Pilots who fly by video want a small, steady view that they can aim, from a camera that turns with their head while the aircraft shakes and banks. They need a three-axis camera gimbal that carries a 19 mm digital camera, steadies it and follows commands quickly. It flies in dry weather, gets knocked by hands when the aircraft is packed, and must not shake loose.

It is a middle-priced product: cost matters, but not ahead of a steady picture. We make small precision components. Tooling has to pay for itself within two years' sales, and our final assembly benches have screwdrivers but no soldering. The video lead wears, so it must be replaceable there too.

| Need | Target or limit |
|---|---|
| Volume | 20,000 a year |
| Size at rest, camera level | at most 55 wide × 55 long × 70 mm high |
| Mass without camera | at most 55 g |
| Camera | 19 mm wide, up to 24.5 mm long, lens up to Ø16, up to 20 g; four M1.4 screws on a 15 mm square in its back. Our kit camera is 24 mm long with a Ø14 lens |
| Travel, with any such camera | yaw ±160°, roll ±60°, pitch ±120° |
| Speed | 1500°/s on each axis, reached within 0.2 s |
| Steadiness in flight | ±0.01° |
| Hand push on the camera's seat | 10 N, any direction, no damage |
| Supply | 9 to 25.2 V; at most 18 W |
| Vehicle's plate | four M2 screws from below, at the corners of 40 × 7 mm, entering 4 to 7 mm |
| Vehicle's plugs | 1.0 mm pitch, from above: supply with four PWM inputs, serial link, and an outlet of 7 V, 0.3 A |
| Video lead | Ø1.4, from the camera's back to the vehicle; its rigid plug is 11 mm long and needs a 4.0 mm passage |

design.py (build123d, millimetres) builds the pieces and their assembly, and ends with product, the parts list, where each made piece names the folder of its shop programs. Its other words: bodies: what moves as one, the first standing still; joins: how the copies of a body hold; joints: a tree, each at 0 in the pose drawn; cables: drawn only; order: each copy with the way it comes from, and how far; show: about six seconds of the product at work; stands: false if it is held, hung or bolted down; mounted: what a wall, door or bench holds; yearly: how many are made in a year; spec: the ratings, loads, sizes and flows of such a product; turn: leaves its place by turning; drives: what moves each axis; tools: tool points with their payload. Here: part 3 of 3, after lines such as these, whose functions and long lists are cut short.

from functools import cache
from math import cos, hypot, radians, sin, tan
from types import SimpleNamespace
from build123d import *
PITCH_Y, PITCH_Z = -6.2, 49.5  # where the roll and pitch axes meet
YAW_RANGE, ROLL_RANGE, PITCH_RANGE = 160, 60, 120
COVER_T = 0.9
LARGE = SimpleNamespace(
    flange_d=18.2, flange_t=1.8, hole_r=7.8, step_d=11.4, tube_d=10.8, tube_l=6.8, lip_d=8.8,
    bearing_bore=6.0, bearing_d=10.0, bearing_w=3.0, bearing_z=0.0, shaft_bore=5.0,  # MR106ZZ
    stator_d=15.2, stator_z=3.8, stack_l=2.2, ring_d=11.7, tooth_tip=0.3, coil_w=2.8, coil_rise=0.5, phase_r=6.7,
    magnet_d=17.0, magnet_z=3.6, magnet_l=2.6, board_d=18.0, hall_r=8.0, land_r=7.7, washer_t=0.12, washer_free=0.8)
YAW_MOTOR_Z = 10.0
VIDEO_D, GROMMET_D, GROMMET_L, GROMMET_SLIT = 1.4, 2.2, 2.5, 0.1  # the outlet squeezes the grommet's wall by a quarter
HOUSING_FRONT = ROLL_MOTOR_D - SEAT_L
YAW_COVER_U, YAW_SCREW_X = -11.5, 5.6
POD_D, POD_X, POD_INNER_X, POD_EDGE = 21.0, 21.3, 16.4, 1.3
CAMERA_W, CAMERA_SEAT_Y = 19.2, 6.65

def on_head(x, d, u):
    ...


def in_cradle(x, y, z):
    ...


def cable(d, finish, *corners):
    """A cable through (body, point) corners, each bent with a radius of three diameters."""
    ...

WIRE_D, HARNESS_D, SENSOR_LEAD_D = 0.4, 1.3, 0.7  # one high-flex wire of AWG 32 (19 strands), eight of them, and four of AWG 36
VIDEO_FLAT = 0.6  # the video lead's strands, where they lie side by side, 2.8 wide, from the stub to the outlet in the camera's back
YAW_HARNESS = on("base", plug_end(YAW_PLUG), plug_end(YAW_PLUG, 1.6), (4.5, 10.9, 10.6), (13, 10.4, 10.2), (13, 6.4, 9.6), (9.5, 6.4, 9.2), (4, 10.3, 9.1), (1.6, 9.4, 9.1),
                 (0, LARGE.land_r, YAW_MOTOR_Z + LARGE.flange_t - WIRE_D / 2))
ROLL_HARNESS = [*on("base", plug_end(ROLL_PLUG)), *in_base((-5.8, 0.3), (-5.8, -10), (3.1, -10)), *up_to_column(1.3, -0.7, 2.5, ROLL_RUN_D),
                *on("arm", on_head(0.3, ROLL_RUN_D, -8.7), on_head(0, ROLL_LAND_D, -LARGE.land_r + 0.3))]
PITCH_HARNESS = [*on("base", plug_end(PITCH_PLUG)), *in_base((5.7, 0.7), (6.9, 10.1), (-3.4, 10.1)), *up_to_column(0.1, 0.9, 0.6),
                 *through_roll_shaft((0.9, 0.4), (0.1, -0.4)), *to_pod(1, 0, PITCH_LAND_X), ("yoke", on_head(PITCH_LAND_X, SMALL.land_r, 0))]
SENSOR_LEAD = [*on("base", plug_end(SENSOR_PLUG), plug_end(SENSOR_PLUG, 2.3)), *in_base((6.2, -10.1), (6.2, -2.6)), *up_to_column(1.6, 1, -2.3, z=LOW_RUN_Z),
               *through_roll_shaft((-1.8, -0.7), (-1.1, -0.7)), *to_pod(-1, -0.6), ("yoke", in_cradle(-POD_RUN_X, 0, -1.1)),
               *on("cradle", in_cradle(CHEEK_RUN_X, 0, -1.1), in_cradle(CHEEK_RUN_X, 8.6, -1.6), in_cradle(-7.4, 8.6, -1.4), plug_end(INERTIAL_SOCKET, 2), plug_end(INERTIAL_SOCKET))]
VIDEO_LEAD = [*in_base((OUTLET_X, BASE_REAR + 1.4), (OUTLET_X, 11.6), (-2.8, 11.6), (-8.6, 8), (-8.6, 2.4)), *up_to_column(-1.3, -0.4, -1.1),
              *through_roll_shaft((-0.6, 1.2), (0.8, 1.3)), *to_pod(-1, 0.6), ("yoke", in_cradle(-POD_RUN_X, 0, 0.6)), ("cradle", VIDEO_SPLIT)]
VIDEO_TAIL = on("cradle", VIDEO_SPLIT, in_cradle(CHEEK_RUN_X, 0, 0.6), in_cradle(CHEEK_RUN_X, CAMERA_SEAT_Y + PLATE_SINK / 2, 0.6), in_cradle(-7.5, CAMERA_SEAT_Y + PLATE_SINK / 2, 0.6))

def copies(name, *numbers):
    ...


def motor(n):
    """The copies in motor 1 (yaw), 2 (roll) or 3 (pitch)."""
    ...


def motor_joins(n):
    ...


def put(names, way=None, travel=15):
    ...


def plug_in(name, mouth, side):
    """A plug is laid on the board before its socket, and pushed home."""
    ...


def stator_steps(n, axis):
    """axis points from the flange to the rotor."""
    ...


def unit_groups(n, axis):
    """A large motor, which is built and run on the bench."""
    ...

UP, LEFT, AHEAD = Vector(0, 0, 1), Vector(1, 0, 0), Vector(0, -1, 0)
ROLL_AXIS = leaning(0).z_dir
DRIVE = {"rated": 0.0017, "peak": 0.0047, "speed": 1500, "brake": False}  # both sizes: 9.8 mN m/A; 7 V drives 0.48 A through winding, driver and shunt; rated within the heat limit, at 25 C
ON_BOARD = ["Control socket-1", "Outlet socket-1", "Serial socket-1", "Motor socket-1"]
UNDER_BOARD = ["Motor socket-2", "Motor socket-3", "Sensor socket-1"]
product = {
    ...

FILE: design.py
    "joins": [
        # In each motor the wave washer preloads the pair of bearings while the compound on their seats cures
        *motor_joins(1), *motor_joins(2), *motor_joins(3),
        *[[f"Rotor ring-{n}", f"Hollow shaft-{n}", "glue"] for n in (1, 2)],
        ["Rotor magnet-1", "Rotor cup-1", "glue"],
        ["Rotor cup-1", "Cradle-1", "glue"],
        # These two carry no torque: a low-strength compound only fills their play, and they pull apart when the cradle is taken out
        ["Pitch shaft-1", "Rotor cup-1", "glue"], ["Idle bearing inner ring-1", "Idle stub-1", "glue"],
        *[[f"Cable sleeve-{n}", f"Hollow shaft-{n}", "snap"] for n in (1, 2)], ["Idle cable sleeve-1", "Idle stub-1", "snap"],  # rolled up to go in
        *[[f"Foam pad-{n}", piece, "glue"] for n, piece in enumerate(("Cradle plate-1", "Yoke cover-1", "Yoke cover-1"), 1)], ["Column foam pad-1", "Yaw arm-1", "glue"],
        *[[socket, "Main board-1", "solder"] for socket in ON_BOARD + UNDER_BOARD], ["Sensor socket-2", "Inertial board-1", "solder"],
        # Friction locks, undone by hand
        *[[f"Motor plug-{n}", f"Motor socket-{n}", "press"] for n in (1, 2, 3)], *[[f"Sensor plug-{n}", f"Sensor socket-{n}", "press"] for n in (1, 2)],
        # The dampers stretch: their buttons go through the ears, and their eyes over the rails' barbs
        *[[f"Damper-{n}", "Base-1", "snap"] for n in (1, 2, 3, 4)],
        *[[f"Damper-{n}", f"Rail-{(n + 1) // 2}", "snap"] for n in (1, 2, 3, 4)],
    ],
    "joints": [
        {"name": "yaw", "type": "hinge", "on": "base", "moves": "arm", "at": [0, 0, YAW_MOTOR_Z + LARGE.tube_l / 2], "axis": [0, 0, 1], "range": [-YAW_RANGE, YAW_RANGE]},
        {"name": "roll", "type": "hinge", "on": "arm", "moves": "yoke", "at": list(on_head(0, HOUSING_FRONT, 0)), "axis": list(ROLL_AXIS), "range": [-ROLL_RANGE, ROLL_RANGE]},
        {"name": "pitch", "type": "hinge", "on": "yoke", "moves": "cradle", "at": [POD_INNER_X, PITCH_Y, PITCH_Z], "axis": [-1, 0, 0], "range": [-PITCH_RANGE, PITCH_RANGE]},
    ],
    "drives": [{"joint": joint, "by": [motor(n).stack, motor(n).magnet], **DRIVE} for n, joint in enumerate(("yaw", "roll", "pitch"), 1)],
    "tools": [{"on": "Cradle-1", "at": [0, PITCH_Y - 1, PITCH_Z], "payload_kg": 0.02}],
    # Supply: 9 to 25.2 V on two pairs of pins of the control socket (main board J1), through a 2 A fuse; 15 W with all motors stalled, 0.85 A a pin at 9 V.
    # The surge diode clamps at 42 V at most; the converter bears 60 V and its capacitors 50.
    # 7 V, 2.5 A: step-down converter U1. It feeds the three motor drivers (0.48 A each at stall) and, through a resettable 0.5 A fuse, the outlet socket J2 (0.3 A): 1.8 A in all.
    # 3.3 V, 0.15 A: regulator U2. It feeds the controller U3, six Hall sensors, three thermistors and the inertial sensor.
    # Yaw motor: driver U4, socket J4, yaw harness. Roll motor: U5, J5, roll harness. Pitch motor: U6, J6, pitch harness.
    # Each harness has three phases, 3.3 V, ground, and the sine, cosine and temperature of its Hall board for the controller's converters.
    # Each of its wires joins a pin of the plug to the land with the same number: 1 U, 2 V, 3 W, 4 ground, 5 temperature, 6 3.3 V, 7 sine, 8 cosine.
    # The controller folds a motor's current back from 55 C, and cuts it at 60 C or after two seconds of stall.
    # The Hall signals repeat seven times a turn. In the self-check at power-on each axis creeps to its hard stop at a third of its torque, and periods are counted from there.
    # Inertial sensor: I2C on J7, sensor lead. Commands: four PWM inputs on J1; serial link and upgrades on J3.
    # There is no brake, fan or stop button: the controller reads each driver's shunt, and its enable line cuts all three.
    # The leads fill a quarter of the yaw shaft, and each has a slack loop under the main board. They twist freely from plug to foam pad and from pad to pad:
    # over 55 mm or more at yaw, 28 at roll and 35 at pitch, which is 3.5 degrees a mm at most. The pads keep the pull off lands and plugs.
    # The video lead only passes through. It is drawn from the grommet to the camera's back, without its free ends and their plugs
    "cables": [
        cable(WIRE_D, "black rubber", *YAW_HARNESS), cable(HARNESS_D, "black rubber", *ROLL_HARNESS), cable(HARNESS_D, "black rubber", *PITCH_HARNESS),
        cable(SENSOR_LEAD_D, "grey rubber", *SENSOR_LEAD), cable(VIDEO_D, "black rubber", *VIDEO_LEAD), cable(VIDEO_FLAT, "black rubber", *VIDEO_TAIL),
    ],
    # Nothing is soldered in a housing: each harness is soldered to its Hall board on the bench, and the sensor and video leads have a plug at both ends.
    # A plug goes lengthwise with its wires folded along it, and so needs 4.2 (motor) or 4.0 (sensor, video); the lined shafts have 4.8, the way past the stub and through the cheek's window 4.2.
    # The mouth from the column into the roll housing, and the window from the yoke's channel into the idle pod, are only 3.8 deep: both still stop the video plug.
    "order": [
        *unit_groups(1, UP), *unit_groups(2, ROLL_AXIS),
        {"group": "pitch stator", "steps": [*stator_steps(3, -LEFT), put("Pitch shaft-1", -LEFT), put("Retainer-1", LEFT)]},
        {"group": "pitch rotor", "steps": [put("Rotor cup-1"), put("Rotor magnet-1", LEFT)]},
        {"group": "holder", "steps": [put("Idle holder-1"), put("Large wave washer-3", LEFT), put(["Idle bearing outer ring-1", "Idle bearing inner ring-1"], LEFT)]},
        {"group": "plate", "steps": [put("Cradle plate-1"), put("Foam pad-1", -AHEAD)]},
        {"group": "yoke cover", "steps": [put("Yoke cover-1"), put(copies("Foam pad", 2, 3), -ROLL_AXIS)]},
        {"group": "sensor", "steps": [put("Inertial board-1"), put("Sensor socket-2", AHEAD)]},
        {"group": "board", "steps": [put("Main board-1"), put(ON_BOARD, UP), put(UNDER_BOARD, -UP), plug_in("Motor plug-1", AHEAD, UP)]},
        # The cup's bond cures in a jig whose two arbors hold the cup's bore and the stub's journal on one axis
        {"group": "cradle", "steps": [
            put("Cradle-1"), put("@sensor", AHEAD, 25), put(copies("Pan screw", 4, 5), AHEAD, 25), put("Idle stub-1", -LEFT), put(copies("Small screw", 4, 5), -LEFT), put("@pitch rotor", LEFT)]},
        put("Base-1"), put("@motor 1", UP), put(motor(1).screws, -UP), put("Yaw arm-1", UP), put(copies("Rotor screw", 1, 2, 3), UP),
        put("@motor 2", ROLL_AXIS), put(motor(2).screws, -ROLL_AXIS), put("Column foam pad-1", -ROLL_AXIS),
        # With the covers off, the four leads are threaded down through the shafts. The sensor and video leads hang out of the idle pod, and the pitch stator beside its pod
        {**put("Yaw cover-1", ROLL_AXIS, 20), "turn": {"at": list(on_head(0, HOUSING_FRONT + COVER_T, YAW_COVER_U)), "axis": [-1, 0, 0], "angle": 8}}, put(copies("Cover screw", 1, 2), UP, 8),
        put("Yoke-1", ROLL_AXIS, 20), put(copies("Rotor screw", 4, 5, 6), ROLL_AXIS, 35),
        put("@yoke cover", ROLL_AXIS, 35), put(copies("Small screw", 6, 7), ROLL_AXIS, 35),

        put("@cradle", ROLL_AXIS, 30), put("@pitch stator", LEFT), put(motor(3).screws, LEFT),
        # The two plugs go through the loose holder, then past the stub and straight through the cheek's window, with the cradle looking along the roll axis.
        # Their leads are laid sideways through the stub's slit, and the sleeve is wrapped round them and pushed in, so that it covers the slit.
        # The holder finds its place on the stub before its screws are tightened, and its washer takes up the end play
        put("Idle cable sleeve-1", -LEFT), put("@holder", -LEFT), put(copies("Pan screw", 1, 2, 3), -LEFT),
        plug_in("Sensor plug-2", -LEFT, AHEAD), put("@plate", AHEAD, 25), put(copies("Plate screw", 1, 2), AHEAD, 25),
        put("Joint cover-1", LEFT), put(copies("Cover screw", 3, 4), LEFT), put("Joint cover-2", -LEFT), put(copies("Cover screw", 5, 6), -LEFT),
        put("Joint cover-3", -ROLL_AXIS), put(copies("Cover screw", 7, 8), -ROLL_AXIS),
        # The leads drop through the board's hole, and are plugged in from below
        put("@board", -UP), plug_in("Motor plug-2", LEFT, -UP), plug_in("Motor plug-3", -LEFT, -UP), plug_in("Sensor plug-1", -AHEAD, -UP),
        put("Grommet-1", -UP), put("Bottom cover-1", -UP), put(copies("Bottom screw", 1, 2, 3, 4), -UP),
        {"group": "mount 1", "steps": [put("Rail-1"), put("Damper-1", AHEAD, 6), put("Damper-2", -AHEAD, 6)]}, put("@mount 1", UP, 14),
        {"group": "mount 2", "steps": [put("Rail-2"), put("Damper-3", AHEAD, 6), put("Damper-4", -AHEAD, 6)]}, put("@mount 2", UP, 14),
    ],
    "show": [
        {"move": {"pitch": -70}, "seconds": 0.8}, {"move": {"pitch": 70}, "seconds": 1.0}, {"move": {"pitch": 0, "yaw": -90}, "seconds": 0.9}, {"move": {"pitch": -25, "yaw": 90}, "seconds": 1.3},
        {"move": {"pitch": 0, "yaw": 0, "roll": 45}, "seconds": 0.9}, {"move": {"roll": -45}, "seconds": 0.8}, {"move": {"roll": 0}, "seconds": 0.5},
    ],
    "stands": False,
    "mounted": ["Rail-1", "Rail-2"],
    "spec": {"size": [47, 46, 60], "grams": 48, "volts": 12, "watts": 18,
             "loads": [{"on": "Cradle-1", "newtons": 10, "way": way, "at": list(in_cradle(0, CAMERA_SEAT_Y, 0))} for way in ([0, 0, -1], [0, 1, 0], [1, 0, 0])]},
}
